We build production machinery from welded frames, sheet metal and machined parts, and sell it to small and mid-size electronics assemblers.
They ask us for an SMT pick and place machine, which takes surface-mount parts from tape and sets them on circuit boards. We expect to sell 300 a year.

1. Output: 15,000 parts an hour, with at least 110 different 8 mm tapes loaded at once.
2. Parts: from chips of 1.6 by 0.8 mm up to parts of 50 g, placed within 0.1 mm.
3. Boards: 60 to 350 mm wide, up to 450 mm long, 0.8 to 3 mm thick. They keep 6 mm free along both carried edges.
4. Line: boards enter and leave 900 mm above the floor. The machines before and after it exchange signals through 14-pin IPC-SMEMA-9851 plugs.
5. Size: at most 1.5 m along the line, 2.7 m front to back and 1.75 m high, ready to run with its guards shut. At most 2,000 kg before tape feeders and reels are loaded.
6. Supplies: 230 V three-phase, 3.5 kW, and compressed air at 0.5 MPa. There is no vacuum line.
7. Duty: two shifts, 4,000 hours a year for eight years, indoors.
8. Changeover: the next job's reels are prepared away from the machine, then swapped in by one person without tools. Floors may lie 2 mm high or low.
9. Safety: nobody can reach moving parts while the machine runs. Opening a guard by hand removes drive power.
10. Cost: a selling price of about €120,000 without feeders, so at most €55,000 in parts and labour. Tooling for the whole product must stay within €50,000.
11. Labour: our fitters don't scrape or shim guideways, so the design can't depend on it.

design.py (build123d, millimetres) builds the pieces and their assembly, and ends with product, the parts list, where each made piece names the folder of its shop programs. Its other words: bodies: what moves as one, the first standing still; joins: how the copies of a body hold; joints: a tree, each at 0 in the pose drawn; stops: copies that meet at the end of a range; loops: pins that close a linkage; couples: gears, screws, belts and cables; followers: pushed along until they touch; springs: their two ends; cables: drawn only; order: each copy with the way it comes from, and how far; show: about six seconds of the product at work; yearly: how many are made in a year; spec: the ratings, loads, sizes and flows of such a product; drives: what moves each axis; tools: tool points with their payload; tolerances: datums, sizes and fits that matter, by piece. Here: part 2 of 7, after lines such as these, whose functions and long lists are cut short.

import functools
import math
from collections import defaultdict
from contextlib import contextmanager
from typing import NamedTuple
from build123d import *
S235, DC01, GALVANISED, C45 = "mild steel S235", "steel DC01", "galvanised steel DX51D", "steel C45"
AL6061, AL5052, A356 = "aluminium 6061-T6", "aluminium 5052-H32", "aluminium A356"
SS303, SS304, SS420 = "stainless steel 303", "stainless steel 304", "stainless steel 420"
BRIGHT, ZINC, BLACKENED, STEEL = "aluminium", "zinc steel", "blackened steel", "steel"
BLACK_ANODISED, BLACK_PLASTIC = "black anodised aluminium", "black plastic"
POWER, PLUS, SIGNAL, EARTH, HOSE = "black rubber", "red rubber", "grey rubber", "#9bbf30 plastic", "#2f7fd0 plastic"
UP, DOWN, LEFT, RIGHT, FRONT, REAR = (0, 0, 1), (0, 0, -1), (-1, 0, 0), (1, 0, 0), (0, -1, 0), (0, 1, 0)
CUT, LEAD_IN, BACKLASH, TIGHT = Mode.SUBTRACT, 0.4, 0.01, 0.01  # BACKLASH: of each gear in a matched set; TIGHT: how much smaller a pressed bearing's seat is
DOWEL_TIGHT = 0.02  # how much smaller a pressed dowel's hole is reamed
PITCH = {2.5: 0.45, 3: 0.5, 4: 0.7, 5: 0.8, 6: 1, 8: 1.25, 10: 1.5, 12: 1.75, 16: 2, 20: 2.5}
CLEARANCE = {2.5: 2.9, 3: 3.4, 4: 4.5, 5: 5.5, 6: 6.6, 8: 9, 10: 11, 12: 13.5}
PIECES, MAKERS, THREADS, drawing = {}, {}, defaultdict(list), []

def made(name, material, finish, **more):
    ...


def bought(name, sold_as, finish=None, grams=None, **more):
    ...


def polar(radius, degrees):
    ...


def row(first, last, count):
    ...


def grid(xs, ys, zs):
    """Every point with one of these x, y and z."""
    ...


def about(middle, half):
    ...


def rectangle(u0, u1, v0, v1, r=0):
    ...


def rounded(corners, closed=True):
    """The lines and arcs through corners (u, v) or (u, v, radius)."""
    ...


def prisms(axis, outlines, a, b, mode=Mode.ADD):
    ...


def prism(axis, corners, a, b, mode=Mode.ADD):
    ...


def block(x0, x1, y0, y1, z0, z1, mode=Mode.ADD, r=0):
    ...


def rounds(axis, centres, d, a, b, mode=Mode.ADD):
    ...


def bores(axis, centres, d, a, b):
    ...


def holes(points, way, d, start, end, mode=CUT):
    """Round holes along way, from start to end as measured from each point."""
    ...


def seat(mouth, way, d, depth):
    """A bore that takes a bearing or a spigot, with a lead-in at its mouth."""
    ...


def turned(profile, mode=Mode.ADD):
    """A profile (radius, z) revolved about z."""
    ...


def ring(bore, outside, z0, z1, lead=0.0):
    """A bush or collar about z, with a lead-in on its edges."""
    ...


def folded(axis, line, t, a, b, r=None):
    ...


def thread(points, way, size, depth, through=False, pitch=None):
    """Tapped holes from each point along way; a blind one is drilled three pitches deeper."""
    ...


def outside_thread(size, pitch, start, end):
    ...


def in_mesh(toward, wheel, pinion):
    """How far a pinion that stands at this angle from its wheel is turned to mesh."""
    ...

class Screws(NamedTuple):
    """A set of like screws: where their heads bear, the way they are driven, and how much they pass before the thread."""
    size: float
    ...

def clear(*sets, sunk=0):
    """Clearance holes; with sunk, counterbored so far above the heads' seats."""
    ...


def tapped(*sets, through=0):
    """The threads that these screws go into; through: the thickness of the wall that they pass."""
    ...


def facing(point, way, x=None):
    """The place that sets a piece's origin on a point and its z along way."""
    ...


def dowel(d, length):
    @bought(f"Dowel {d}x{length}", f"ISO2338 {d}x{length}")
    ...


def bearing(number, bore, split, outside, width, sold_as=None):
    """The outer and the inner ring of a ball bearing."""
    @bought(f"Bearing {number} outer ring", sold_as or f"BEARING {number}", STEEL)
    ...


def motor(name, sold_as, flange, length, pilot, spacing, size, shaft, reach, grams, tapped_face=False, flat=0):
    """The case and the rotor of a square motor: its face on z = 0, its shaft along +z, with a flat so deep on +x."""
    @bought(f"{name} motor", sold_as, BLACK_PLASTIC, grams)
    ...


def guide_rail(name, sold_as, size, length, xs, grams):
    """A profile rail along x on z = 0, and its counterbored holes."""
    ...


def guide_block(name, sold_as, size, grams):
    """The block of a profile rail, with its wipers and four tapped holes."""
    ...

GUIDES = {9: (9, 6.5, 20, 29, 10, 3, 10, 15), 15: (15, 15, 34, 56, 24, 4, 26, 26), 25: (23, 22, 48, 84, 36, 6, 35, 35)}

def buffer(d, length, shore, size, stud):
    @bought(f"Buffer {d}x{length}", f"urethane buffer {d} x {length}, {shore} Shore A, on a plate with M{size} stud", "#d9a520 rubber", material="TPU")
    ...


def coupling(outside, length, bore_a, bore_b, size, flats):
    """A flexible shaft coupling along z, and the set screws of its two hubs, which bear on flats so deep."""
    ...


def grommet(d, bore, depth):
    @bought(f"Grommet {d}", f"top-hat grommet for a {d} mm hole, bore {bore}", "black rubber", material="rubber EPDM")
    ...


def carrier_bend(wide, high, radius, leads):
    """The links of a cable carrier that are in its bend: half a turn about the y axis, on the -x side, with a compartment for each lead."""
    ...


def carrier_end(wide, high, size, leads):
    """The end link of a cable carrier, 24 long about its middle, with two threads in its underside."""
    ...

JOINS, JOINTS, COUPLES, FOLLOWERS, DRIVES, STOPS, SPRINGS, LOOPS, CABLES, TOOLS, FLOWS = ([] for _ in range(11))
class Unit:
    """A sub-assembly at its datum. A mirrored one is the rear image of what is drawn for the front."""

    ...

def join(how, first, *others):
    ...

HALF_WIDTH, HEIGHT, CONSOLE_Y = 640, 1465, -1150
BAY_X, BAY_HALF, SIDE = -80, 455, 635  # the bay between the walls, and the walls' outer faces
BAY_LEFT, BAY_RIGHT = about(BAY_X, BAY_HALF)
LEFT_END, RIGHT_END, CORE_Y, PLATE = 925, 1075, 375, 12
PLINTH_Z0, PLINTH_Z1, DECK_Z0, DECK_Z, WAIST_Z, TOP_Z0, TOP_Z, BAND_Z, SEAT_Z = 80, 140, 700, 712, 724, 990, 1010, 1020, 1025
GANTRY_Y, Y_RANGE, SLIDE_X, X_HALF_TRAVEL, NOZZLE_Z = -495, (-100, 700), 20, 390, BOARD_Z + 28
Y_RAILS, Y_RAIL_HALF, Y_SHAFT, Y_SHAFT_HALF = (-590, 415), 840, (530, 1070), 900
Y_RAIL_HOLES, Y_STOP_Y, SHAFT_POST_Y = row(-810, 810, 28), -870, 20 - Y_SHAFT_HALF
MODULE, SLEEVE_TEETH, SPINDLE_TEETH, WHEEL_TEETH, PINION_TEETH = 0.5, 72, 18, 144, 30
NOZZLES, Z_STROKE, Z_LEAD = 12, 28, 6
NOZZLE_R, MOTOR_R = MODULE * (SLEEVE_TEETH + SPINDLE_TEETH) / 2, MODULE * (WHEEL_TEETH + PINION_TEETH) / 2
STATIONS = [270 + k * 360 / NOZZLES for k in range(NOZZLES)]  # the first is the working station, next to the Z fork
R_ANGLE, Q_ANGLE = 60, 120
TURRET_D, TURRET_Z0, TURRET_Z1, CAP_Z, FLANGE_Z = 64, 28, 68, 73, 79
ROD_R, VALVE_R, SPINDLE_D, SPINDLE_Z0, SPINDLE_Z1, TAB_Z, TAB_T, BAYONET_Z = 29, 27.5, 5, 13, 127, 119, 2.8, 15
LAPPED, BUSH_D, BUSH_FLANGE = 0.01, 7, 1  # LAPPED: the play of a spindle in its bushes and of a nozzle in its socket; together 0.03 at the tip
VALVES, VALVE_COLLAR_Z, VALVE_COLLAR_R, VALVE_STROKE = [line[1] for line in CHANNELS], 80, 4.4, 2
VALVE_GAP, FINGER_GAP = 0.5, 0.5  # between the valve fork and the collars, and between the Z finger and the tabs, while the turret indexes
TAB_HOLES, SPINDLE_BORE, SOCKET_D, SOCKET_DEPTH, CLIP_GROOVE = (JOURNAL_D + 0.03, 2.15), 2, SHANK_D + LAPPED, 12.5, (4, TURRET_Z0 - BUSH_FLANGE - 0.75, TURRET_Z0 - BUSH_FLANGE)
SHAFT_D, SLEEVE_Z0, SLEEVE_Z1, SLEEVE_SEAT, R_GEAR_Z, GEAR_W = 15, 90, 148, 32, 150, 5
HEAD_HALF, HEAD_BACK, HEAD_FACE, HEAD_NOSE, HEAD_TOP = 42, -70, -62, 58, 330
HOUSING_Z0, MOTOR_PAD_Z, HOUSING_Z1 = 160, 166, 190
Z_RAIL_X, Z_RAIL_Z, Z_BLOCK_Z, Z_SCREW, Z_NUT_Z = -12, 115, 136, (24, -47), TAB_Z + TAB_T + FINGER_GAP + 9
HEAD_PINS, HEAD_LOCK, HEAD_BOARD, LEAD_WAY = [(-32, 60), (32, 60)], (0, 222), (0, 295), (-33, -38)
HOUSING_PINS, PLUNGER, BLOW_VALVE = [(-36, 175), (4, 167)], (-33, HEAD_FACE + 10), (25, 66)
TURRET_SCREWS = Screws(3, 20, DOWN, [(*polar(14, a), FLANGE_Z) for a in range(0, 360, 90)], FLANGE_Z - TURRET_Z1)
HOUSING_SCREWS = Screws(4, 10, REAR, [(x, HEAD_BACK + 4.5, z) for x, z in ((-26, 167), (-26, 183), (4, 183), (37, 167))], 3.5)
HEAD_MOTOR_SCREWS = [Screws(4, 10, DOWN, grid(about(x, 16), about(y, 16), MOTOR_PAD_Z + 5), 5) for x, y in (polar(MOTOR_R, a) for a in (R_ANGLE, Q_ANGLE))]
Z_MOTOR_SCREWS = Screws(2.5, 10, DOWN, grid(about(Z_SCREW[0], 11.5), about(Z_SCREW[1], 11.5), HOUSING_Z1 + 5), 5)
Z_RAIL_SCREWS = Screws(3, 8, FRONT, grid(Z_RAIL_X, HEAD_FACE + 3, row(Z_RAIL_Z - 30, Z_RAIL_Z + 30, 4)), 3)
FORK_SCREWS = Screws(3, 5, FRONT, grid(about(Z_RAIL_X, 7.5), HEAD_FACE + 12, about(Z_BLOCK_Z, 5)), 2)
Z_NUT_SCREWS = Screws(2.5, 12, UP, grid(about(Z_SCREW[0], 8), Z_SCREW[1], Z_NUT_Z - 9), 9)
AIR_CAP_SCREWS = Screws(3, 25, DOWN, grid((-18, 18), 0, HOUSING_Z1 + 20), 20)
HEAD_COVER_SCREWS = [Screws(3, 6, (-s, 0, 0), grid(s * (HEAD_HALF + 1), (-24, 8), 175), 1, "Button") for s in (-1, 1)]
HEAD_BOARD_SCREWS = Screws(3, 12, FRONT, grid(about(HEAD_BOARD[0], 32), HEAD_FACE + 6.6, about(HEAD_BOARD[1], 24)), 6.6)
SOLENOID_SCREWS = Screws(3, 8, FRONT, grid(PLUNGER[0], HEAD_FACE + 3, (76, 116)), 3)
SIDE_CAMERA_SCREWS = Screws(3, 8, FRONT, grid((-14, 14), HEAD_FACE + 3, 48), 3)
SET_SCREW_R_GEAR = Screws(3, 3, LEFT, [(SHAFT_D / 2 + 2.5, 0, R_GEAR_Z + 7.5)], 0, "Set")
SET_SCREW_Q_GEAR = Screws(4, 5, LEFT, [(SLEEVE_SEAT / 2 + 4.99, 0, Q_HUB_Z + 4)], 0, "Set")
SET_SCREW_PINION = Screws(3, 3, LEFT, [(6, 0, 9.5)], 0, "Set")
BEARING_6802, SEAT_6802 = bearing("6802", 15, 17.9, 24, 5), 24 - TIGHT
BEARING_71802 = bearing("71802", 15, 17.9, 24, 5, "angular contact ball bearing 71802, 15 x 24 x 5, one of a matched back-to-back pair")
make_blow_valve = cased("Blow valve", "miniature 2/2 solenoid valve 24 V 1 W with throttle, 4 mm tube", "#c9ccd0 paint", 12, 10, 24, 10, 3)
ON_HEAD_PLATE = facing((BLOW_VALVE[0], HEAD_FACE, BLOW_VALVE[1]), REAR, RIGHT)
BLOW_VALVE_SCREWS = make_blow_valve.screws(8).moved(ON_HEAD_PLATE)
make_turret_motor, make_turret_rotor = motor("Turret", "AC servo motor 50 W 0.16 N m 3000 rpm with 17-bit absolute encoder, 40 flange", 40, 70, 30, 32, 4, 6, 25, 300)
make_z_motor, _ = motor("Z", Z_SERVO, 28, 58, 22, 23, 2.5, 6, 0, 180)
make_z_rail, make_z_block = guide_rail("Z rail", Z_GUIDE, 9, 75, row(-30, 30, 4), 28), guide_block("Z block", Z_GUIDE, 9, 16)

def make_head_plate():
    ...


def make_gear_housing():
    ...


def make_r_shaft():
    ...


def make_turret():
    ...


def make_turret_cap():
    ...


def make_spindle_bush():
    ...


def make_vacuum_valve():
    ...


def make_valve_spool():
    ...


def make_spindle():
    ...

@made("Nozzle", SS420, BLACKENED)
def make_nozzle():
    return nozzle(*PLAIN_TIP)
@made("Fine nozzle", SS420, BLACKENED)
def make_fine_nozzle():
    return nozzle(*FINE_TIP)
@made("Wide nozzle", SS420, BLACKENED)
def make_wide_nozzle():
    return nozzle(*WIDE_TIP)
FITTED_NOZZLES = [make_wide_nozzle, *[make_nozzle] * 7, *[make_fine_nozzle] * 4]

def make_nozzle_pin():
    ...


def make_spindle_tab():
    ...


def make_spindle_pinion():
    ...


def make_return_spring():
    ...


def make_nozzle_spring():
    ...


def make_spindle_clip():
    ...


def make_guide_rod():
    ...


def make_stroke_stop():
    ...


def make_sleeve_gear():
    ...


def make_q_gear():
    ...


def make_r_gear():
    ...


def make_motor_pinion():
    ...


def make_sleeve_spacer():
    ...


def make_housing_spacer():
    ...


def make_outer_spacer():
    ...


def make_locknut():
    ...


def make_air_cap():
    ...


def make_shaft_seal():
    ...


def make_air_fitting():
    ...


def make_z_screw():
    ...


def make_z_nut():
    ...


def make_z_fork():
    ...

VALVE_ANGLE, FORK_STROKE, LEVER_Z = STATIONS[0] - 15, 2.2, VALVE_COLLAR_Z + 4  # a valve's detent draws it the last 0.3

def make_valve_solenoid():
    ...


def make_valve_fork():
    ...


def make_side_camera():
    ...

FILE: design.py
@made("Head cover", AL5052, BRIGHT)
def make_head_cover():
    w = HEAD_HALF + 1
    with BuildPart() as p:
        folded("z", [(w, -30), (w, HEAD_NOSE + 1.5), (-w, HEAD_NOSE + 1.5), (-w, -30)], 1, 80, 186)
        prism("x", rectangle(-40, 34, 70, 128, 6), -w, w, CUT)
        clear(*HEAD_COVER_SCREWS)
    return p.part


@made("Head board", "FR4", "green plastic")
def make_head_board():
    with BuildPart() as p:
        block(-37, 37, -29, 29, 0, 1.6, r=2)
        bores("z", [c[:2] for c in grid((-32, 32), (-24, 24), 0)], 3.2, 0, 1.6)
    return p.part


@bought("Board spacer", "round spacer 3.2 x 6 x 5, nylon", "white plastic", 0.2)
def make_board_spacer():
    with BuildPart() as p:
        ring(3.2, 6, 0, 5)
    return p.part


def build_head(datum, n, slide):
    """One head, built on the bench. Its frame moves with the X slide."""
    turret, sleeve, fork = f"turret {n}", f"sleeve {n}", f"Z fork {n}"
    u = Unit(datum, body=slide)
    stations = [Rot(0, 0, a) * Pos(NOZZLE_R, 0) for a in STATIONS]
    housing = u.put(make_gear_housing)
    join("press", housing, u.put(make_outer_spacer))
    lower = u.pair(BEARING_71802, Pos(0, 0, HOUSING_Z0), slide, turret, way=DOWN)
    u.put(make_housing_spacer, body=turret)
    upper = u.pair(BEARING_71802, Pos(0, 0, HOUSING_Z1 - 5), slide, turret)
    join("press", housing, lower[0], upper[0], *u.put(dowel(4, 14), *[facing((x, HEAD_FACE - 7, z), REAR) for x, z in HOUSING_PINS], way=FRONT))
    with u.group(f"turret and gears {n}", way=DOWN):
        body = u.put(make_turret, body=turret)
        join("press", body, *u.put(make_guide_rod, *[Pos(*polar(ROD_R, a), TURRET_Z1 - 8) for a in STATIONS], body=turret))
        join("press", body, *u.put(make_spindle_bush, *[at * Pos(0, 0, TURRET_Z0) for at in stations], body=turret, way=DOWN))
        cap = u.put(make_turret_cap, body=turret)
        join("press", cap, *u.put(make_spindle_bush, *[at * facing((0, 0, CAP_Z), DOWN) for at in stations], body=turret))
        valves = [u.pair((make_vacuum_valve, make_valve_spool), Pos(*at, TURRET_Z1), turret, f"valve {n}.{k}") for k, at in enumerate(VALVES, 1)]
        for k, (at, valve) in enumerate(zip(VALVES, valves), 1):
            u.joint(f"valve {n}.{k}", "slide", turret, f"valve {n}.{k}", (*at, CAP_Z), UP, (-VALVE_STROKE, 0), holds_by=list(valve))
        stops = u.put(make_stroke_stop, *[Pos(*polar(ROD_R, a)) for a in STATIONS], body=turret)
        u.put(make_r_shaft, body=turret)
        u.screw(TURRET_SCREWS, body=turret)
        with u.group(f"sleeve with bearings {n}"):
            long_gear = u.put(make_sleeve_gear, body=sleeve)
            lower = u.pair(BEARING_6802, Pos(0, 0, SLEEVE_Z0), sleeve, turret, way=DOWN)
            u.put(make_sleeve_spacer, body=turret)
            u.pair(BEARING_6802, Pos(0, 0, SLEEVE_Z1 - 5), sleeve, turret)
            join("press", long_gear, lower[0])
        for k, (at, angle) in enumerate(zip(stations, STATIONS), 1):
            tab, spindle = f"tab {n}.{k}", f"spindle {n}.{k}"
            turn = at * Rot(0, 0, in_mesh(0, SLEEVE_TEETH, SPINDLE_TEETH))
            spring = u.put(make_return_spring, at * Pos(0, 0, CAP_Z + BUSH_FLANGE), body=tab)
            blade = u.put(make_spindle_tab, at, body=tab, travel=12)
            pinion = u.put(make_spindle_pinion, turn, body=spindle, travel=10)
            with u.group(f"spindle and spring {n}.{k}", way=DOWN):
                join("press", u.put(make_spindle, at * Rot(0, 0, 90), body=spindle), pinion)
                u.put(make_nozzle_spring, at * Pos(0, 0, BAYONET_Z + 0.55), body=spindle, travel=120)
            u.screw(Screws(2.5, 5, DOWN, [(0, 0, SPINDLE_Z1)], 0).moved(at), body=spindle, travel=10)
            u.put(make_spindle_clip, at * Rot(0, 0, 180) * Pos(0, 0, CLIP_GROOVE[2] - 0.7), body=spindle, way=(*polar(1, angle), 0), travel=12)
            tip = u.put(FITTED_NOZZLES[k - 1], at, body=spindle, way=DOWN, travel=30)
            join("press", tip, u.put(make_nozzle_pin, at * facing((-4, 0, BAYONET_Z), RIGHT), body=spindle, way=(*polar(1, angle), 0), travel=20))
            centre = polar(NOZZLE_R, angle)
            u.joint(f"dip {n}.{k}", "slide", turret, tab, (*centre, TAB_Z), UP, (-Z_STROKE, 0))
            u.joint(f"spin {n}.{k}", "hinge", tab, spindle, (*centre, TAB_Z), UP)
            STOPS.append({"joint": f"dip {n}.{k}", "at": -Z_STROKE, "between": [blade, stops[k - 1]]})
            COUPLES.append({"follows": f"spin {n}.{k}", "drive": f"Q{n}", "ratio": -SLEEVE_TEETH / SPINDLE_TEETH, "between": [pinion, long_gear]})
            SPRINGS.append({"copy": spring, "from": [turret, u.point((*centre, CAP_Z + BUSH_FLANGE))], "to": [tab, u.point((*centre, TAB_Z))]})
            if k == 1:
                working_tab = blade
                TOOLS.append({"on": tip, "at": u.point((*centre, 0)), "payload_kg": 0.05})
        q_gear = u.put(make_q_gear, body=sleeve)
        u.screw(SET_SCREW_Q_GEAR, body=sleeve)
        r_gear = u.put(make_r_gear, body=turret)
        u.screw(SET_SCREW_R_GEAR, body=turret)
    u.put(make_locknut, Pos(0, 0, HOUSING_Z1), body=turret)
    with u.group(f"air cap {n}"):
        join("press", u.put(make_air_cap), u.put(make_shaft_seal, Pos(0, 0, HOUSING_Z1 + 10), way=DOWN))
        u.put(make_air_fitting, Pos(0, 0, HOUSING_Z1 + 20))
    u.screw(AIR_CAP_SCREWS)
    FLOWS.append({"of": "air", "bar": 0.8, "in": u.point((0, 0, HOUSING_Z1 + 22)), "out": u.point((*polar(NOZZLE_R, STATIONS[0]), 1)), "bore": 0.8})
    # The split pinions take the play out of both first stages. A spindle's mesh keeps 0.25 degrees; the controller comes to each angle
    # from the same side, and the drag of the sprung tab on the pinion, 0.6 N mm, keeps the flanks together up to 7000 rad/s2 of braking.
    u.joint(f"R{n}", "hinge", slide, turret, (0, 0, HOUSING_Z0), UP)
    u.joint(f"Q{n}", "hinge", turret, sleeve, (0, 0, SLEEVE_Z1), UP)
    for axis, angle, wheel, z, screws in zip("RQ", (R_ANGLE, Q_ANGLE), (r_gear, q_gear), (R_GEAR_Z, SLEEVE_Z1 - GEAR_W), HEAD_MOTOR_SCREWS):
        rotor, centre = f"{axis} rotor {n}", polar(MOTOR_R, angle)
        at = Pos(*centre, z - 0.5) * Rot(0, 0, in_mesh(angle, WHEEL_TEETH, PINION_TEETH))
        with u.group(f"{axis} drive {n}"):
            parts = u.pair((make_turret_motor, make_turret_rotor), facing((*centre, MOTOR_PAD_Z), DOWN, RIGHT), slide, rotor)
            pinion = u.put(make_motor_pinion, at, body=rotor, way=DOWN)
            u.screw(SET_SCREW_PINION.moved(at), body=rotor)
        u.screw(screws)
        u.joint(rotor, "hinge", slide, rotor, (*centre, MOTOR_PAD_Z), UP)
        COUPLES.append({"follows": rotor, "drive": f"{axis}{n}", "ratio": -WHEEL_TEETH / PINION_TEETH, "between": [pinion, wheel]})
        DRIVES.append({"joint": f"{axis}{n}", "by": list(parts), "rated": 0.72, "peak": 2.1, "speed": 3600, "brake": False, **({"with": f"R{n}"} if axis == "Q" else {})})
    with u.group(f"head plate {n}", way=FRONT):
        u.put(make_head_plate)
        on_plate = lambda z: facing((Z_RAIL_X, HEAD_FACE, z), REAR, UP)
        u.put(make_z_rail, on_plate(Z_RAIL_Z), way=REAR)
        u.screw(Z_RAIL_SCREWS)
        u.put(make_z_block, on_plate(Z_BLOCK_Z), body=fork)
        pusher = u.put(make_z_fork, body=fork, way=REAR)
        u.screw(FORK_SCREWS, body=fork, travel=60)
        solenoid = u.pair((make_valve_solenoid, make_valve_fork), Location(), slide, f"valve fork {n}", way=REAR)
        u.put(make_side_camera, way=REAR)
        u.put(make_blow_valve, ON_HEAD_PLATE, way=REAR)
        u.screw(SOLENOID_SCREWS, SIDE_CAMERA_SCREWS, BLOW_VALVE_SCREWS)
    u.screw(HOUSING_SCREWS)
    u.joint(f"valve fork {n}", "slide", slide, f"valve fork {n}", (*PLUNGER, 100), UP, about(0, FORK_STROKE))
    DRIVES.append({"joint": f"valve fork {n}", "by": list(solenoid), "rated": 2, "peak": 4, "speed": 300, "brake": False})
    parts = u.pair((make_z_motor, make_z_screw), facing((*Z_SCREW, HOUSING_Z1), DOWN, RIGHT), slide, f"Z rotor {n}")
    ball_nut = u.put(make_z_nut, Pos(*Z_SCREW, Z_NUT_Z), body=fork, along=True)
    u.screw(Z_MOTOR_SCREWS)
    u.screw(Z_NUT_SCREWS, body=fork, travel=130)
    u.joint(f"Z{n}", "slide", slide, fork, (Z_RAIL_X, HEAD_FACE + 4, Z_BLOCK_Z), UP, (-Z_STROKE - FINGER_GAP, 0))
    u.joint(f"Z rotor {n}", "hinge", slide, f"Z rotor {n}", (*Z_SCREW, HOUSING_Z1), UP)
    COUPLES.append({"follows": f"Z rotor {n}", "drive": f"Z{n}", "ratio": -360 / Z_LEAD, "between": [parts[1], ball_nut], "unit": True})
    FOLLOWERS.append({"joint": f"dip {n}.1", "between": [working_tab, pusher], "toward": 1})
    DRIVES.append({"joint": f"Z{n}", "by": list(parts), "rated": 90, "peak": 260, "speed": 500, "brake": False})
    u.put(make_board_spacer, *[facing((x, HEAD_FACE, z), REAR) for x, _, z in HEAD_BOARD_SCREWS.points], way=REAR)
    u.put(make_head_board, facing((HEAD_BOARD[0], HEAD_FACE + 5, HEAD_BOARD[1]), REAR, LEFT), way=REAR)
    u.screw(HEAD_BOARD_SCREWS)
    u.put(make_head_cover, way=REAR)
    u.screw(*HEAD_COVER_SCREWS)


# ================================================================ gantry: y = 0 on the X rails' seats, +y toward the conveyor
BEAM_X0, BEAM_X1, BEAM_Z0, BEAM_Z1, WEB_Y0, WEB_Y1, BEAM_FACE, PAD_Y, DRAFT = -560, 446, 1085, 1247, -34, -22, -94, -20, 2
BOX_LOW, BOX_HIGH, TAPER_X0, TAPER_X1, BEAM_MID, FIN_X, FIN_Y = 1150, 1234, -110, 360, -45, 415, -186
TAPER_R0, TAPER_R1 = 300, 100
BEAM_WALL, BEAM_RIB = 12, 10
X_RAIL_Z, X_RAIL_HALF, X_SCREW_Y, X_SCREW_Z, X_LEAD = (1099, 1236), 480, 2, 1168, 40  # the rails run on 30 past where the buffers touch
X_RAIL_HOLES = row(-450, 450, 16)
TAIL_X0, TAIL_X1, DRIVE_X0, DRIVE_X1, X_MOTOR_X = -556, -522, 378, 400, 459
Y_BLOCK_Z, Y_BLOCKS, COIL_HALF, SHELF_Z = SEAT_Z + GUIDES[25][4], about(BEAM_MID, 105), 120, Y_SHAFT[1] + 50
AIR_WAY_HALF, AIR_WAY_Z, FAN_Z = 20, SHELF_Z + 10, SHELF_Z + 16  # the fans blow along the coil's top, and out at both ends
SLIDE_Y0, SLIDE_Y1, SLIDE_HALF, SLIDE_Z0, SLIDE_Z1, TURRET_Y = 24, 36, 50, 968, 1330, 106
X_BLOCKS, ARM_Z, DUCT_Y, DUCT_WALL, MARK_Y, X_MOVING_END = about(0, 29), 1050, -110, 1.5, -1, -16
MARK_BACK, SLIDE_WAY_Z = -95, (1288, 1314)
# Buffers: diameter, length, hardness, the stud's thread and length
BUFFER_M, BUFFER_STUD = 8, 12
X_BUFFER, OUTER_BUFFER, INNER_BUFFER = (16, 30, 90, 5, 8), (32, 60, 80, BUFFER_M, BUFFER_STUD), (40, 50, 80, BUFFER_M, BUFFER_STUD)
X_BUFFER_ZS, Y_BUFFER_Z, BUFFER_POST_D, BUFFER_POST_LENGTH = about(X_SCREW_Z, 28), Y_BLOCK_Z + 12, 24, 40
BUFFER_POST_NECK = (6.2, -2, 0)  # the undercut behind the post's thread: diameter, from, to
X_NUT_FLANGE_D = 56
X_CARRIER_Y, X_TRAY_Z, X_CARRIER_R, X_LOOP, X_FIXED_END = -64, 1190, 58, -275, -90
X_TRAY = (-560, X_FIXED_END + 14)
Y_CARRIER_X, Y_TRAY_Z, Y_CARRIER_R, Y_LOOP, Y_FIXED_END, Y_MOVING_END, MAST_Z = 560, 1215, 75, -615, -170, -38, 1365
X_CARRIER_W, Y_CARRIER_W = 50, 60
# The leads in the carriers, by diameter and jacket: finely stranded PUR cables rated for carriers, and PU tubes
COIL_CABLE, X_MOTOR_CABLE, SUPPLY_CABLE = (8, POWER), (7, POWER), (5, POWER)  # screened 4 x 1 and 4 x 0.5 mm2; 2 x 0.5 mm2 for 24 V
HEAD_MOTOR_CABLE = (6, POWER)  # one each for R, Q and Z: screened 4 x 0.2 mm2, and the encoder's four cores in a screen of their own
ENCODER_CABLE = DATA_CABLE = (5, SIGNAL)  # screened pairs: X encoder and Y read head; head board and mark camera
# Lane by lane: the lead outside the shelf, and the one inside it
X_CARRIED = [(HEAD_MOTOR_CABLE, SUPPLY_CABLE), (HEAD_MOTOR_CABLE, (4, HOSE)), (HEAD_MOTOR_CABLE, DATA_CABLE), ((6, HOSE), DATA_CABLE)]
Y_CARRIED = [(COIL_CABLE, HEAD_MOTOR_CABLE), (X_MOTOR_CABLE, HEAD_MOTOR_CABLE), (HEAD_MOTOR_CABLE, SUPPLY_CABLE), ((8, HOSE), (6, HOSE)),
             (ENCODER_CABLE, ENCODER_CABLE), (DATA_CABLE, DATA_CABLE)]


def block_screws(size, at, length, grip):
    """The four screws into a guide block at this place."""
    _, _, _, _, top, screw_size, along, apart = GUIDES[size]
    return Screws(screw_size, length, DOWN, grid(about(0, along / 2), about(0, apart / 2), top + grip), grip).moved(at)


def merged(sets):
    return sets[0]._replace(points=[p for s in sets for p in s.points])


Y_BLOCK_PLACES = [Pos(x, y, SEAT_Z) * Rot(0, 0, 90) for x, y in ((Y_RAILS[0], BEAM_MID), *((Y_RAILS[1], y) for y in Y_BLOCKS))]
X_BLOCK_PLACES = [facing((x, 0, z), REAR, RIGHT) for x in X_BLOCKS for z in X_RAIL_Z]
FOOT_BLOCK_SCREWS = block_screws(25, Y_BLOCK_PLACES[0], 25, 17)
CARRIAGE_BLOCK_SCREWS = merged([block_screws(25, at, 25, 17) for at in Y_BLOCK_PLACES[1:]])
FOOT_SCREWS, CARRIAGE_SCREWS = (Screws(8, 30, UP, grid(xs, about(BEAM_MID, 22), BEAM_Z0 - 15), 15) for xs in ((-548, -526), (410, 434)))
GUSSET_SCREWS = CARRIAGE_SCREWS._replace(points=grid(FIN_X, (-120, -160), BEAM_Z0 - 15))  # with the carriage's screws they hold the beam's yaw
CARRIAGE_PINS, CARRIAGE_PIN_SLIP = [(422, y) for y in about(BEAM_MID, 36)], 8.02  # a round and a diamond pin set the beam square
RING_PROUD = 0.1  # the screw's bearing pair stands proud, so that its cap clamps it
COIL_SCREWS = Screws(6, 25, DOWN, grid(about(Y_SHAFT[0], 32), about(BEAM_MID, 105), FAN_Z), FAN_Z - SHELF_Z)
FAN_PLACES = [(Y_SHAFT[0], BEAM_MID + y) for y in (-66, -22, 22, 66)]
FAN_SCREWS = Screws(3, 16, DOWN, [(x + s * 16, y + t * 16, FAN_Z + 10) for x, y in FAN_PLACES for s, t in ((-1, -1), (1, 1), (-1, 1), (1, -1))], 10)
READ_HEAD_SCREWS = Screws(4, 25, DOWN, grid(457, about(BEAM_MID, 12), BEAM_Z0 - 5), 19)
X_RAIL_SCREWS = Screws(4, 20, FRONT, grid([BAY_X + x for x in X_RAIL_HOLES], 9.5, X_RAIL_Z), 9.5)
TAIL_SCREWS = Screws(6, 45, FRONT, grid(TAIL_X0 + 14, 15, about(X_SCREW_Z, 38)), 15 - PAD_Y)
DRIVE_SCREWS = Screws(6, 45, FRONT, grid((410, 434), 15, about(X_SCREW_Z, 38)), 15 - PAD_Y)
X_MOTOR_SCREWS = Screws(5, 16, LEFT, grid(X_MOTOR_X + 5, about(X_SCREW_Y, 24.75), about(X_SCREW_Z, 24.75)), 5)
BEARING_CAP_SCREWS = Screws(4, 12, RIGHT, grid(DRIVE_X0 - 6, about(X_SCREW_Y, 14), about(X_SCREW_Z, 18)), 6 + RING_PROUD)
X_TRAY_SCREWS = Screws(5, 10, REAR, grid(about(sum(X_TRAY) / 2, 170), WEB_Y0 - 2, X_TRAY_Z + 28), 2, "Button")
BEAM_COVER_SCREWS = Screws(4, 8, DOWN, grid((-20, 160, 340), -15, BEAM_Z1 + 1), 1, "Button")
MAST_SCREWS = Screws(6, 16, DOWN, grid((400, 425), -17, BEAM_Z1 + 3), 3)
X_CARRIER_FIXED_SCREWS = Screws(4, 6, UP, grid(about(X_FIXED_END, 6), X_CARRIER_Y, X_TRAY_Z - 2), 2, "Button")
# on the slide, from its middle
SLIDE_BLOCK_SCREWS = merged([block_screws(15, at, 12, 7) for at in X_BLOCK_PLACES])
NUT_HOUSING_SCREWS = Screws(5, 16, FRONT, grid((-12, 12), SLIDE_Y0 + 6, about(X_SCREW_Z, 28)), 6)
X_NUT_SCREWS = Screws(5, 20, LEFT, grid(30, about(X_SCREW_Y, 12), about(X_SCREW_Z, 19)), 10)
BRIDGE_SCREWS = Screws(5, 16, DOWN, grid((-28, 28), SLIDE_Y0 + 6, SLIDE_Z1 + 6), 6)
ARM_SCREWS = Screws(5, 16, FRONT, grid((-9, 9), SLIDE_Y0 + 6, ARM_Z + 6), 6)
MARK_SCREWS = Screws(4, 16, DOWN, grid((-9, 9), (-72, -16), ARM_Z + 12), 12)
SLIDE_BOX_SCREWS = Screws(4, 12, DOWN, grid(25, (-85, -30), SLIDE_Z1 + 6), 6)
X_CARRIER_MOVING_SCREWS = Screws(4, 10, DOWN, grid(about(X_MOVING_END, 6), X_CARRIER_Y, SLIDE_Z1 + 6), 6, "Button")
# Y carrier and beam junction box, on the mast
Y_CARRIER_MOVING_SCREWS = Screws(4, 8, UP, grid(Y_CARRIER_X, about(Y_MOVING_END, 6), MAST_Z - 3), 3, "Button")
BEAM_BOX_SCREWS = Screws(5, 10, UP, grid((480, 570), 5, MAST_Z - 3), 3, "Button")

X_GUIDE, Y_GUIDE = "profile rail guide size 15, 960 long, with wiper seals", "profile rail guide size 25, 1680 long, with wiper seals"
make_x_rail, make_x_block = guide_rail("X rail", X_GUIDE, 15, 2 * X_RAIL_HALF, X_RAIL_HOLES, 1440), guide_block("X block", X_GUIDE, 15, 170)

make_y_rail, make_y_block = guide_rail("Y rail", Y_GUIDE, 25, 2 * Y_RAIL_HALF, Y_RAIL_HOLES, 5490), guide_block("Y block", Y_GUIDE, 25, 550)
make_x_motor, make_x_rotor = motor("X", "AC servo motor 400 W 1.27 N m 3000 rpm with 17-bit absolute encoder, 60 flange", 60, 115, 50, 49.5, 5, 14, 30, 1200, flat=1)
BEARING_7002 = bearing("7002 pair", 15, 20.4, 32, 18, "preloaded pair of angular contact ball bearings 7002 DB, 15 x 32 x 18")
make_x_coupling = coupling(32, 34, 12, 14, 4, (1, 1))
BEARING_6002 = bearing("6002", 15, 20.4, 32, 9)
Y_MOTOR = "tubular linear servo motor, 50 mm magnet shaft, 289 N rated, 1156 N peak, read by a linear encoder"
X_BALL_SCREW, Y_ENCODER = "ground and preloaded ball screw 20 x 40, 965 long", "absolute linear encoder 0.1 um, 1400 long"


def drafted(corners, y0, y1, mode=Mode.ADD, draft=DRAFT):
    """A cast feature that narrows from y0 to y1."""
    with BuildSketch(Plane.XZ.offset(-y0)) as sketch:
        add(Face(Wire(rounded(corners))))
    extrude(sketch.sketch, amount=abs(y1 - y0), dir=(0, math.copysign(1, y1 - y0), 0), taper=draft, mode=mode)


def box_top(x):
    return BOX_LOW + (BOX_HIGH - BOX_LOW) * min(max((x - TAPER_X0) / (TAPER_X1 - TAPER_X0), 0), 1)


POCKET_X0, POCKET_X1 = TAIL_X1 + 7, DRIVE_X1


def beam_pockets():
    """The cored pockets between the beam's cross ribs, which follow its taper at an even wall."""
    ribs, low = row(POCKET_X0 - BEAM_RIB / 2, POCKET_X1 + BEAM_RIB / 2, 7), BEAM_Z0 + 15
    under_top = lambda x, r: (x, box_top(x) - BEAM_WALL, r)
    with BuildPart() as p:
        for left, right in zip(ribs, ribs[1:]):
            x0, x1 = left + BEAM_RIB / 2, right - BEAM_RIB / 2
            kinks = [under_top(x, r) for x, r in ((TAPER_X0, TAPER_R0 + BEAM_WALL), (TAPER_X1, TAPER_R1 - BEAM_WALL)) if x0 < x < x1]
            drafted([(x0, low, 8), (x1, low, 8), under_top(x1, 8), *kinks, under_top(x0, 8)], WEB_Y1, BEAM_FACE + BEAM_WALL)
        fillet(p.edges().group_by(Axis.Y)[0], 4)
    return p.part


def beam_casting(stock=0):
    """The beam as it leaves the sand, with so much stock on the rail seats and pads. It parts on the web's inner face."""
    low, high = BEAM_Z0 - 5, BEAM_Z1 + 3
    x0, x1, under, over = BEAM_X0 - 20, BEAM_X1 + 20, low - 20, high + 20
    with BuildPart() as p:
        prism("y", rectangle(x0 - 10, x1 + 10, under - 10, over + 10), WEB_Y0, WEB_Y1)
        drafted([(x0, under, 5), (x1, under, 5), (x1, BOX_HIGH, 8), (TAPER_X1, BOX_HIGH, TAPER_R1), (TAPER_X0, BOX_LOW, TAPER_R0), (x0, BOX_LOW, 8)], WEB_Y1, BEAM_FACE)
        for z0, z1 in ((under, X_RAIL_Z[0] + 11), (X_RAIL_Z[1] - 11, over)):  # rail ribs
            drafted(rectangle(x0, x1, z0, z1, 5), WEB_Y1, stock)
        for ends in ((x0, POCKET_X0 - 4), (POCKET_X1 + 2, x1)):  # pads for the ball screw's housings
            drafted(rectangle(*ends, *about(X_SCREW_Z, 49), 4), WEB_Y1, PAD_Y + stock)
        lowest = {WEB_Y0: under, WEB_Y1: X_RAIL_Z[0] + 12}  # the pockets open along the lower rib, where a fillet would end in a feather edge
        fillet([e for e in p.edges() if e.bounding_box().size.Y < 1e-3 and lowest.get(round(e.center().Y, 3), math.inf) <= e.center().Z <= over
                and x0 <= e.center().X <= x1], 1.9)
        with BuildPart(mode=Mode.INTERSECT):  # the outline, with its draft
            for y in (BEAM_FACE - 1, stock + 1):
                drafted(rectangle(BEAM_X0, BEAM_X1, low, high, 5), WEB_Y1, y)
        drafted(rectangle(*about(FIN_X, 13), low, BEAM_Z0 + 10, 5), WEB_Y1, BEAM_FACE, draft=1)  # leads the stock on to the gusset's foot
        for y, wide, z0, z1 in ((BEAM_FACE, 22, BEAM_Z0 - 3.7, BOX_HIGH - 5), (FIN_Y, 16, BEAM_Z0 - 2, BEAM_Z0 + 25)):  # gusset, whose foot is milled to stand on the carriage
            with BuildSketch(Plane.XZ.offset(-y)):
                with Locations((FIN_X, (z0 + z1) / 2)):
                    RectangleRounded(wide, z1 - z0, 4)
        loft()
        add(beam_pockets(), mode=CUT)
    return p.part


def beam():
    in_box, in_web = (TAIL_SCREWS._replace(points=[point]) for point in TAIL_SCREWS.points)
    with BuildPart() as p:
        add(beam_casting())
        block(BEAM_X0, BEAM_X1, FIN_Y - 1, 0, BEAM_Z0 - 6, BEAM_Z0, CUT)  # milled underside and top
        block(BEAM_X0, BEAM_X1, FIN_Y, 0, BEAM_Z1, BEAM_Z1 + 5, CUT)
        tapped(X_RAIL_SCREWS, FOOT_SCREWS, CARRIAGE_SCREWS, GUSSET_SCREWS, BEAM_COVER_SCREWS, MAST_SCREWS, DRIVE_SCREWS, in_box)
        tapped(in_web, through=PAD_Y - WEB_Y0)
        tapped(X_TRAY_SCREWS, through=WEB_Y1 - WEB_Y0)
        bores("z", CARRIAGE_PINS, CARRIAGE_PIN_SLIP, BEAM_Z0, BEAM_Z0 + 13)
    return p.part


@made("Front beam", A356, BRIGHT)
def make_front_beam():
    return beam()


def mirrored_piece(build):
    """The image in y = 0 of a piece, with its threads."""
    with BuildPart() as p:
        add(build())
        mirror(about=Plane.XZ, mode=Mode.REPLACE)
    for t in THREADS[drawing[-1]]:
        t["from"][1], t["to"][1] = -t["from"][1], -t["to"][1]
    return p.part


@made("Rear beam", A356, BRIGHT)
def make_rear_beam():
    return mirrored_piece(beam)


@made("Beam foot", AL6061, BRIGHT)
def make_beam_foot():
    with BuildPart() as p:
        block(Y_RAILS[0] - 26, -502, *about(BEAM_MID, 42), Y_BLOCK_Z, BEAM_Z0, r=5)
        clear(FOOT_BLOCK_SCREWS, sunk=7)
        clear(FOOT_SCREWS, sunk=9)
    return p.part


AIR_WAY = [(Y_SHAFT[0] + s * AIR_WAY_HALF, *c) for s in (-1, 1) for c in ((SHELF_Z,), (AIR_WAY_Z, 1))[::-s]]
CARRIAGE_SECTION = [(388, Y_BLOCK_Z), (478, Y_BLOCK_Z, 2), (478, SHELF_Z, 1), *AIR_WAY, (572, SHELF_Z), (572, FAN_Z), (466, FAN_Z, 4), (466, BEAM_Z0, 6), (388, BEAM_Z0)]
CARRIAGE_ENDS = about(BEAM_MID, 147)


@made("Y carriage", AL6061, BRIGHT)
def make_y_carriage():
    with BuildPart() as p:
        prism("y", CARRIAGE_SECTION, *CARRIAGE_ENDS)
        clear(CARRIAGE_BLOCK_SCREWS, READ_HEAD_SCREWS, sunk=7)
        clear(CARRIAGE_SCREWS, GUSSET_SCREWS, GUSSET_SCREWS.mirrored().moved(Pos(0, 2 * BEAM_MID)), sunk=9)  # drilled for both hands
        bores("z", CARRIAGE_PINS, 8 - DOWEL_TIGHT, Y_BLOCK_Z, BEAM_Z0)
        clear(COIL_SCREWS)
        bores("z", FAN_PLACES, 34, AIR_WAY_Z, FAN_Z)
        tapped(FAN_SCREWS, through=FAN_Z - AIR_WAY_Z)
        for y, way in zip(CARRIAGE_ENDS, (REAR, FRONT)):
            thread([(Y_RAILS[1], y, Y_BUFFER_Z)], way, BUFFER_M, BUFFER_STUD + 2)
    return p.part


@made("Buffer post", S235, BLACKENED)
def make_buffer_post():
    r, stud, neck = BUFFER_POST_D / 2, BUFFER_M / 2, BUFFER_POST_NECK[0] / 2
    with BuildPart() as p:  # it sets the inner buffer out from the carriage
        turned([(0, -BUFFER_STUD), (stud - 0.8, -BUFFER_STUD), (stud, 0.8 - BUFFER_STUD), (stud, BUFFER_POST_NECK[1]), (neck, BUFFER_POST_NECK[1]), (neck, 0),
                (r, 0), (r, BUFFER_POST_LENGTH), (0, BUFFER_POST_LENGTH)])
        outside_thread(BUFFER_M, PITCH[BUFFER_M], (0, 0, -BUFFER_STUD), (0, 0, BUFFER_POST_NECK[1]))
        thread([(0, 0, BUFFER_POST_LENGTH)], DOWN, BUFFER_M, BUFFER_STUD + 2)
        bores("x", [(0, 12)], 6, -r, r)  # for a tommy bar
    return p.part


@bought("Diamond pin", "diamond locating pin 8 x 24, hardened", STEEL)
def make_diamond_pin():
    with BuildPart() as p:
        ring(0, 8, 0, 24, LEAD_IN)
        prisms("z", [[(-5, s), (0, 3.2 * s), (5, s), (5, 5 * s), (-5, 5 * s)] for s in (-1, 1)], 12, 24, CUT)
    return p.part


@bought("Y magnet shaft", Y_MOTOR, "stainless steel", 26000)
def make_y_magnet_shaft():
    with BuildPart() as p:
        ring(0, 50, -Y_SHAFT_HALF, Y_SHAFT_HALF, 1)
    return p.part


@bought("Y coil", Y_MOTOR, BLACK_ANODISED, 7000)
def make_y_coil():
    with BuildPart() as p:
        prism("y", rectangle(*about(Y_SHAFT[0], 50), *about(Y_SHAFT[1], 50), 4), *about(BEAM_MID, COIL_HALF))
        bores("y", [Y_SHAFT], 52, *about(BEAM_MID, COIL_HALF))
        tapped(COIL_SCREWS)
    return p.part


@bought("Coil fan", "fan 40 x 10, 24 V 1.5 W", BLACK_PLASTIC, 16)
def make_coil_fan():
    with BuildPart() as p:
        block(-20, 20, -20, 20, 0, 10, r=3)
        bores("z", [polar(12.5, a) for a in range(0, 360, 60)], 11, 0, 10)
        holes(grid((-16, 16), (-16, 16), 0), UP, 3.4, 0, 10)
    return p.part


@bought("Y read head", Y_ENCODER, BLACKENED, 60)
def make_y_read_head():
    with BuildPart() as p:
        block(449, 465, *about(BEAM_MID, 20), SEAT_Z + 0.8, Y_BLOCK_Z)
        tapped(READ_HEAD_SCREWS)
    return p.part


@bought("X screw", X_BALL_SCREW, STEEL, 2300)
def make_x_screw():
    with BuildPart() as p:
        turned([(0, TAIL_X0 + 8), (7, TAIL_X0 + 8), (7.5 + TIGHT / 2, TAIL_X0 + 8.5), (7.5 + TIGHT / 2, TAIL_X1 - 8), (10, TAIL_X1 - 8), (10, DRIVE_X0), (7.5, DRIVE_X0), (7.5, DRIVE_X1 + 3), (6, DRIVE_X1 + 3), (6, 421.5), (5.5, 422), (0, 422)])
        outside_thread(15, 1, (0, 0, DRIVE_X1 + 3), (0, 0, DRIVE_X0 + 18))
        block(5, 7, -7, 7, 409, 422, CUT)  # flat for the coupling's set screw
    return p.part


@bought("X nut", X_BALL_SCREW, STEEL, 330)
def make_x_nut():
    with BuildPart() as p:
        rounds("x", [(X_SCREW_Y, X_SCREW_Z)], X_NUT_FLANGE_D, 20, 30)
        block(20, 30, *about(X_SCREW_Y, 20), *about(X_SCREW_Z, 30), Mode.INTERSECT)
        rounds("x", [(X_SCREW_Y, X_SCREW_Z)], 33.98, -20, 20)
        bores("x", [(X_SCREW_Y, X_SCREW_Z)], 20.06, -20, 30)
        clear(X_NUT_SCREWS)
    return p.part


@made("Tail housing", AL6061, BRIGHT)
def make_tail_housing():
    with BuildPart() as p:
        block(TAIL_X0, TAIL_X1, PAD_Y, 22, *about(X_SCREW_Z, 46))
        seat((TAIL_X1, X_SCREW_Y, X_SCREW_Z), LEFT, 32, TAIL_X1 - TAIL_X0 - 6)
        bores("x", [(X_SCREW_Y, X_SCREW_Z)], 24, TAIL_X0, TAIL_X1)
        clear(TAIL_SCREWS, sunk=7)
        thread(grid(TAIL_X1, X_SCREW_Y, X_BUFFER_ZS), LEFT, 5, 10)
    return p.part


@made("Drive housing", AL6061, BRIGHT)
def make_drive_housing():
    centre = [(X_SCREW_Y, X_SCREW_Z)]
    with BuildPart() as p:
        block(DRIVE_X0 + RING_PROUD, BEAM_X1 + 1, PAD_Y, 22, *about(X_SCREW_Z, 46))
        block(BEAM_X1 + 1, X_MOTOR_X, *about(X_SCREW_Y, 31), *about(X_SCREW_Z, 46))
        prism("y", rectangle(DRIVE_X1 - 1, BEAM_X1 + 1, *about(X_SCREW_Z, 27), 7), PAD_Y, 22, CUT)  # room for the coupling
        seat((DRIVE_X0 + RING_PROUD, *centre[0]), RIGHT, 32, 18 - RING_PROUD)
        bores("x", centre, 25, DRIVE_X0, DRIVE_X1)
        bores("x", centre, 36, BEAM_X1, X_MOTOR_X)
        seat((X_MOTOR_X, *centre[0]), LEFT, 50, 3)
        holes(grid(DRIVE_X0, X_SCREW_Y, X_BUFFER_ZS), RIGHT, CLEARANCE[5], 0, 4)  # room for the buffers' studs
        clear(DRIVE_SCREWS, sunk=7)
        tapped(BEARING_CAP_SCREWS)
        tapped(X_MOTOR_SCREWS)
    return p.part


@made("Bearing cap", S235, BLACKENED)
def make_bearing_cap():
    with BuildPart() as p:
        prism("x", rectangle(*about(X_SCREW_Y, 20.5), *about(X_SCREW_Z, 36), 4), DRIVE_X0 - 6, DRIVE_X0)
        bores("x", [(X_SCREW_Y, X_SCREW_Z)], 27, DRIVE_X0 - 6, DRIVE_X0)
        clear(BEARING_CAP_SCREWS)
        thread(grid(DRIVE_X0 - 6, X_SCREW_Y, X_BUFFER_ZS), RIGHT, 5, 6, through=True)
    return p.part


@made("Nut housing", AL6061, BRIGHT)
def make_nut_housing():
    with BuildPart() as p:
        block(-20, 30, PAD_Y + 1, SLIDE_Y0, *about(X_SCREW_Z, 36))
        block(20, 30, PAD_Y + 1, SLIDE_Y0, *about(X_SCREW_Z, X_NUT_FLANGE_D / 2 + 0.5), CUT)  # the nut's flange lies flush, so that the buffers meet a whole face
        seat((20, X_SCREW_Y, X_SCREW_Z), LEFT, 34, 40)
        tapped(NUT_HOUSING_SCREWS, X_NUT_SCREWS)
    return p.part


@made("X slide", AL6061, BRIGHT)
def make_x_slide():
    with BuildPart() as p:
        side = [(40, SLIDE_Z0, 4), (40, 1050), (SLIDE_HALF, 1070, 6), (SLIDE_HALF, 1265, 6), (42, 1285), (42, SLIDE_Z1)]
        prism("y", side + [(-c[0], *c[1:]) for c in side[::-1]], SLIDE_Y0, SLIDE_Y1)
        clear(SLIDE_BLOCK_SCREWS, NUT_HOUSING_SCREWS, ARM_SCREWS, sunk=6)
        tapped(BRIDGE_SCREWS, through=SLIDE_Z1 - SLIDE_WAY_Z[1] + 1)
        bores("y", [(x, NOZZLE_Z + z) for x, z in HEAD_PINS], 6 - DOWEL_TIGHT, SLIDE_Y0, SLIDE_Y1)
        thread([(HEAD_LOCK[0], SLIDE_Y1, NOZZLE_Z + HEAD_LOCK[1])], FRONT, 8, SLIDE_Y1 - SLIDE_Y0, through=True)
        prism("y", rectangle(-33, 33, *SLIDE_WAY_Z, 5), SLIDE_Y0, SLIDE_Y1, CUT)  # way for the head's cables
    return p.part


@bought("Head lock lever", "adjustable clamping lever M8 x 18", "#d0571e plastic", 30)
def make_head_lock_lever():
    with BuildPart() as p:
        turned([(0, -18), (3.4, -18), (4, -17.4), (4, 0), (8, 0), (8, 22, 2), (0, 22)])
        block(-4, 4, -38, 0, 15, 21, r=3)
        outside_thread(8, 1.25, (0, 0, 0), (0, 0, -18))
    return p.part


@made("Slide bridge", AL6061, BRIGHT)
def make_slide_bridge():
    with BuildPart() as p:
        side = [(40, SLIDE_Y1, 3), (40, -96, 4), (18, DUCT_Y - 16, 6)]
        prism("z", [(-x, y, r) for x, y, r in side] + side[::-1], SLIDE_Z1, SLIDE_Z1 + 6)
        bores("z", [(0, DUCT_Y)], 24.2, SLIDE_Z1, SLIDE_Z1 + 3)
        bores("z", [(0, DUCT_Y)], 18, SLIDE_Z1, SLIDE_Z1 + 6)
        for s in (SLIDE_BOX_SCREWS, X_CARRIER_MOVING_SCREWS):  # drilled for both hands
            clear(s._replace(points=s.points + [(-x, y, z) for x, y, z in s.points]))
        clear(BRIDGE_SCREWS)
    return p.part


@made("Camera arm", AL6061, BLACK_ANODISED)
def make_camera_arm():
    with BuildPart() as p:
        prism("z", [(-16, SLIDE_Y0), (-16, DUCT_Y - 16, 8), (16, DUCT_Y - 16, 8), (16, SLIDE_Y0)], ARM_Z, ARM_Z + 12)
        bores("z", [(0, DUCT_Y)], 24.2, ARM_Z + 9, ARM_Z + 12)
        bores("z", [(0, DUCT_Y)], 18, ARM_Z, ARM_Z + 12)
        clear(MARK_SCREWS)
        tapped(ARM_SCREWS)
    return p.part


@made("Camera duct", "aluminium 6063-T6", BLACK_ANODISED)
def make_camera_duct():
    with BuildPart() as p:
        ring(24 - 2 * DUCT_WALL, 24, 0, SLIDE_Z1 + 3 - ARM_Z - 9 - 0.2)
    return p.part


@bought("Mark camera", "CMOS mark camera with lens, 90 degree mirror and ring light, 24 V 3 W", "#7d8187 paint", 240)
def make_mark_camera():
    with BuildPart() as p:  # it lies under the beam and looks down close behind the slide, so that it reaches the board's far edge
        block(-15, 15, MARK_BACK, MARK_Y + 15, ARM_Z - 45, ARM_Z, r=2)
        block(-24, 24, MARK_Y - 24, MARK_Y + 24, ARM_Z - 70, ARM_Z - 45, r=5)
        bores("z", [(0, MARK_Y)], 34, ARM_Z - 70, ARM_Z - 58)
        tapped(MARK_SCREWS)
    return p.part


@bought("Slide junction box", "connector box with three keyed head sockets", BLACK_PLASTIC, 120)
def make_slide_junction_box():
    with BuildPart() as p:
        block(10, 40, -94, -20, SLIDE_Z1 - 52, SLIDE_Z1, r=2)
        tapped(SLIDE_BOX_SCREWS)
    return p.part


@made("X tray", GALVANISED, ZINC)
def make_x_tray():
    with BuildPart() as p:
        folded("x", [(BEAM_FACE, X_TRAY_Z + 16), (BEAM_FACE, X_TRAY_Z - 2), (WEB_Y0, X_TRAY_Z - 2), (WEB_Y0, X_TRAY_Z + 36)], 2, *X_TRAY)
        for s in (X_TRAY_SCREWS, X_CARRIER_FIXED_SCREWS):  # drilled for both hands
            clear(s._replace(points=sorted({(round(v, 3), y, z) for x, y, z in s.points for v in (x, sum(X_TRAY) - x)})))
    return p.part


def beam_cover():
    x0, x1, face = X_TRAY[1] + 4, 378, BEAM_FACE + 5
    with BuildPart() as p:
        folded("x", [(-6, BEAM_Z1 + 1), (face, BEAM_Z1 + 1), (face, BOX_LOW)], 1, x0, x1)
        prism("y", [(x0, BOX_LOW), (x1, BOX_LOW), (x1, BOX_HIGH), (TAPER_X1, BOX_HIGH), (x0, box_top(x0) + 1)], face - 1, face + 2, CUT)
        clear(BEAM_COVER_SCREWS)
    return p.part


@made("Front beam cover", SS304, "stainless steel")
def make_front_beam_cover():
    return beam_cover()


@made("Rear beam cover", SS304, "stainless steel")
def make_rear_beam_cover():
    return mirrored_piece(beam_cover)


@made("Mast", S235, ZINC)
def make_mast():
    with BuildPart() as p:
        folded("y", [(388, BEAM_Z1), (448, BEAM_Z1), (448, MAST_Z - 3), (595, MAST_Z - 3)], 3, *about(-17, 36))
        clear(MAST_SCREWS)
        for s in (Y_CARRIER_MOVING_SCREWS, BEAM_BOX_SCREWS):  # drilled for both hands
            clear(s._replace(points=s.points + [(x, -34 - y, z) for x, y, z in s.points]))
    return p.part


@bought("Beam junction box", "connector box with keyed sockets for the beam's cables", "#9a9da2 paint", 250)
def make_beam_junction_box():
    with BuildPart() as p:
        block(455, 595, -8, 18, MAST_Z, MAST_Z + 34, r=2)
        tapped(BEAM_BOX_SCREWS)
    return p.part


X_CHAIN, Y_CHAIN = "cable carrier 50 x 24, bend radius R58", "cable carrier 60 x 28, bend radius R75"


@bought("X carrier bend", X_CHAIN + ", with separators and shelf", BLACK_PLASTIC, material="PA6")
def make_x_carrier_bend():
    return carrier_bend(X_CARRIER_W, 24, X_CARRIER_R, X_CARRIED)


@bought("X carrier end", "end link with strain relief for " + X_CHAIN, BLACK_PLASTIC, material="PA6")
def make_x_carrier_end():
    return carrier_end(X_CARRIER_W, 24, 4, X_CARRIED)


@bought("Y carrier bend", Y_CHAIN + ", with separators and shelf", BLACK_PLASTIC, material="PA6")
def make_y_carrier_bend():
    return carrier_bend(Y_CARRIER_W, 28, Y_CARRIER_R, Y_CARRIED)


@bought("Y carrier end", "end link with strain relief for " + Y_CHAIN, BLACK_PLASTIC, material="PA6")
def make_y_carrier_end():
    return carrier_end(Y_CARRIER_W, 28, 4, Y_CARRIED)

def build_gantry(n, coil):
    """One beam with its slide, built on the bench and set on its Y blocks; then its head."""
    rear, beam_body, slide, rotor = n == 2, f"beam {n}", f"slide {n}", f"X screw {n}"
    u, plain = Unit(Pos(0, GANTRY_Y), rear, beam_body, 300), Unit(Pos(0, -GANTRY_Y if rear else GANTRY_Y), body=beam_body)
    s = Unit(Pos(SLIDE_X, GANTRY_Y), rear, slide, 300)
    on_screw = lambda x: facing((x, X_SCREW_Y, X_SCREW_Z), RIGHT, REAR)
    with u.group(f"gantry {n}", travel=500):
        plain.put(make_rear_beam if rear else make_front_beam)
        u.put(make_beam_foot, way=DOWN)
        with u.group(f"carriage {n}", way=DOWN):
            join("press", u.put(make_y_carriage), *[u.put(make, Pos(*at, BEAM_Z0 - 12)) for make, at in zip((dowel(8, 24), make_diamond_pin), CARRIAGE_PINS)])
        u.screw(FOOT_SCREWS, CARRIAGE_SCREWS, GUSSET_SCREWS)
        u.put(make_y_read_head, way=DOWN)
        u.screw(READ_HEAD_SCREWS)
        u.put(make_coil_fan, *[Pos(*at, FAN_Z) for at in FAN_PLACES[:2]])
        u.screw(FAN_SCREWS._replace(points=FAN_SCREWS.points[:2] + FAN_SCREWS.points[4:6]))
        # The inner buffers meet 53 before the heads do, and stop both gantries from full speed within that.
        outer, inner = (facing((Y_RAILS[1], y, Y_BUFFER_Z), way) for y, way in zip(CARRIAGE_ENDS, (FRONT, REAR)))
        u.put(buffer(*OUTER_BUFFER), outer, way=FRONT)
        u.put(make_buffer_post, inner, way=REAR)
        u.put(buffer(*INNER_BUFFER), inner * Pos(0, 0, BUFFER_POST_LENGTH), way=REAR)
        u.put(make_x_rail, *[facing((BAY_X, 0, z), REAR, RIGHT) for z in X_RAIL_Z], way=REAR)
        u.screw(X_RAIL_SCREWS)
        for at in X_BLOCK_PLACES[::-1]:
            s.put(make_x_block, at, way=LEFT, travel=700)
        with u.group(f"ball screw {n}", way=REAR):
            ball_screw = u.put(make_x_screw, on_screw(0), body=rotor)
            ball_nut = s.put(make_x_nut, even="z", along=True)
            s.put(make_nut_housing, way=LEFT, travel=700, even="z")
            s.screw(X_NUT_SCREWS)
            u.put(make_bearing_cap, way=RIGHT, even="z")
            u.pair(BEARING_7002, on_screw(DRIVE_X0), beam_body, rotor, way=RIGHT)
            u.put(make_drive_housing, way=RIGHT, even="z")
            u.screw(BEARING_CAP_SCREWS)
            u.put(make_locknut, on_screw(DRIVE_X0 + 18), body=rotor, way=RIGHT)
            u.put(make_x_coupling, on_screw(409), body=rotor, way=RIGHT)
            servo = u.pair((make_x_motor, make_x_rotor), facing((X_MOTOR_X, X_SCREW_Y, X_SCREW_Z), LEFT, REAR), beam_body, rotor, way=RIGHT)
            u.screw(X_MOTOR_SCREWS)
            floating = u.pair(BEARING_6002, on_screw(TAIL_X1 - 17), beam_body, rotor, way=LEFT)
            u.put(make_tail_housing, way=LEFT, even="z")
            for x, way in ((TAIL_X1, RIGHT), (DRIVE_X0 - 6, LEFT)):
                u.put(buffer(*X_BUFFER), *[facing((x, X_SCREW_Y, z), way) for z in X_BUFFER_ZS], way=way, travel=40)
            u.screw(make_x_coupling.screws.moved(on_screw(409)), body=rotor)
            join("press", ball_screw, floating[1])
        u.screw(TAIL_SCREWS, DRIVE_SCREWS)
        plate = s.put(make_x_slide, way=REAR, even="x")
        s.screw(SLIDE_BLOCK_SCREWS, NUT_HOUSING_SCREWS)
        join("press", plate, *s.put(dowel(6, 20), *[facing((x, SLIDE_Y0, NOZZLE_Z + z), REAR) for x, z in HEAD_PINS], way=REAR))
        with u.group(f"X tray {n}", way=FRONT):
            u.put(make_x_tray, even="x")
            u.put(make_x_carrier_end, Pos(X_FIXED_END, X_CARRIER_Y, X_TRAY_Z + 12))
            u.screw(X_CARRIER_FIXED_SCREWS)
        u.screw(X_TRAY_SCREWS)
        plain.put(make_rear_beam_cover if rear else make_front_beam_cover)
        u.screw(BEAM_COVER_SCREWS)
        with s.group(f"mark camera {n}", way=DOWN):
            s.put(make_camera_arm, even="x")
            s.put(make_mark_camera, way=DOWN, even="x")
            s.screw(MARK_SCREWS)
        s.screw(ARM_SCREWS)
        s.put(make_camera_duct, Pos(0, DUCT_Y, ARM_Z + 9))
        u.put(make_x_carrier_bend, Pos(X_LOOP, X_CARRIER_Y, X_TRAY_Z + 12 + X_CARRIER_R), body=f"X carrier {n}")
        join("press", s.put(make_slide_bridge, even="x"), s.put(grommet(18, 10, 3), Pos(0, DUCT_Y, SLIDE_Z1 + 6)))
        s.put(make_x_carrier_end, Pos(X_MOVING_END, X_CARRIER_Y, SLIDE_Z1 - 12) * Rot(180, 0, 0), way=LEFT, travel=100)
        s.screw(BRIDGE_SCREWS, X_CARRIER_MOVING_SCREWS)
        s.put(make_slide_junction_box, way=RIGHT, travel=100, even="x")
        s.screw(SLIDE_BOX_SCREWS)
    u.screw(FOOT_BLOCK_SCREWS, CARRIAGE_BLOCK_SCREWS, COIL_SCREWS)
    with u.group(f"mast {n}"):
        u.put(make_mast)
        u.put(make_beam_junction_box)
        u.put(make_y_carrier_end, Pos(Y_CARRIER_X, Y_MOVING_END, MAST_Z + 14) * Rot(0, 0, 90), even="x")
        u.screw(BEAM_BOX_SCREWS, Y_CARRIER_MOVING_SCREWS)
    u.screw(MAST_SCREWS)
    # Both gantries reach over the whole board, with nozzle and mark camera; the controller lets in one at a time, and draws the other back.
    u.joint(f"Y{n}", "slide", "frame", beam_body, (Y_RAILS[1], BEAM_MID, SEAT_Z + 12), REAR, Y_RANGE)
    s.joint(f"X{n}", "slide", beam_body, slide, (0, 8, X_RAIL_Z[0]), RIGHT, about(BAY_X - SLIDE_X, X_HALF_TRAVEL))
    u.joint(f"X carrier {n}", "slide", beam_body, f"X carrier {n}", (X_LOOP, X_CARRIER_Y, X_TRAY_Z), RIGHT, about((BAY_X - SLIDE_X) / 2, X_HALF_TRAVEL / 2), lifts_off=True, slack=True)
    COUPLES.append({"follows": f"X carrier {n}", "drive": f"X{n}", "ratio": 0.5, "cable": True})
    u.joint(rotor, "hinge", beam_body, rotor, (DRIVE_X0 + 9, X_SCREW_Y, X_SCREW_Z), RIGHT)
    COUPLES.append({"follows": rotor, "drive": f"X{n}", "ratio": -360 / X_LEAD, "between": [ball_screw, ball_nut], "unit": True})
    DRIVES.append({"joint": f"Y{n}", "by": ["Y magnet shaft-1", coil], "rated": 289, "peak": 1156, "speed": 1500, "brake": False})
    DRIVES.append({"joint": f"X{n}", "by": list(servo), "rated": 180, "peak": 540, "speed": 1500, "brake": False})
    head = Unit(Pos(s.point((0, TURRET_Y, NOZZLE_Z))) * Rot(0, 0, 180 * rear), body=slide)
    with head.group(f"head {n}", way=REAR, travel=120):
        build_head(head.datum, n, slide)
    head.put(make_head_lock_lever, facing((HEAD_LOCK[0], HEAD_FACE, HEAD_LOCK[1]), REAR, RIGHT), way=REAR, travel=20)


# ================================================================ frame: arc-welded, painted after welding, rail seats milled last
POST_WALL = 5  # of the posts and the portal beams
PLINTH_W, PLINTH_WALL, POST, DOOR_POST, CROSS_Y = 120, 10, 100, 50, CORE_Y - PLATE - 60
LEFT_PLINTH_X, RIGHT_PLINTH_XS = -HALF_WIDTH + PLINTH_W / 2, (BAY_RIGHT - 5 + PLINTH_W / 2, HALF_WIDTH - PLINTH_W / 2)
LEFT_FEET, RIGHT_FEET, CORE_FEET, FOOT_Z = about(0, 880), about(0, 1025), 290, PLINTH_Z0 + 42
JACK_Z, LEFT_JACKS, RIGHT_JACKS = 110, about(0, 905), about(0, 1055)
DOOR_X, DOOR_Z0, DOOR_Z1, LOCK_Z, PULL = SIDE + 2, PLINTH_Z1 + 3, DECK_Z0 - 3, 665, (-568, 314)
PORTAL_X, RECESS = 625, (405, 568, 488, 684)
RISER_X, GANTRY_RISER, CONSOLE_RISER = 603, -390, -960  # cable ways up the right wall
RISERS = [rectangle(*about(RISER_X, 13), *about(s * y, 44), 8) for s in (1, -1) for y in (GANTRY_RISER, CONSOLE_RISER)]
DECK_WAYS = [(115, -315), (115, 315), (-150, 0), (-340, -315), (-340, 315)]  # cable ways up through the deck
CABINET_WAYS = [(-250, 640), (250, 640)]  # from the cabinet into the core
SWITCH_WAY = (-820, 958)  # from the right wall to a hood's switch

WALL_BOLTS = [Screws(12, 25, UP, grid(xs, ys, DECK_Z0), PLATE) for xs, ys in ((-585, row(-760, 760, 5)), ((430, 550), row(-900, 900, 4)))]
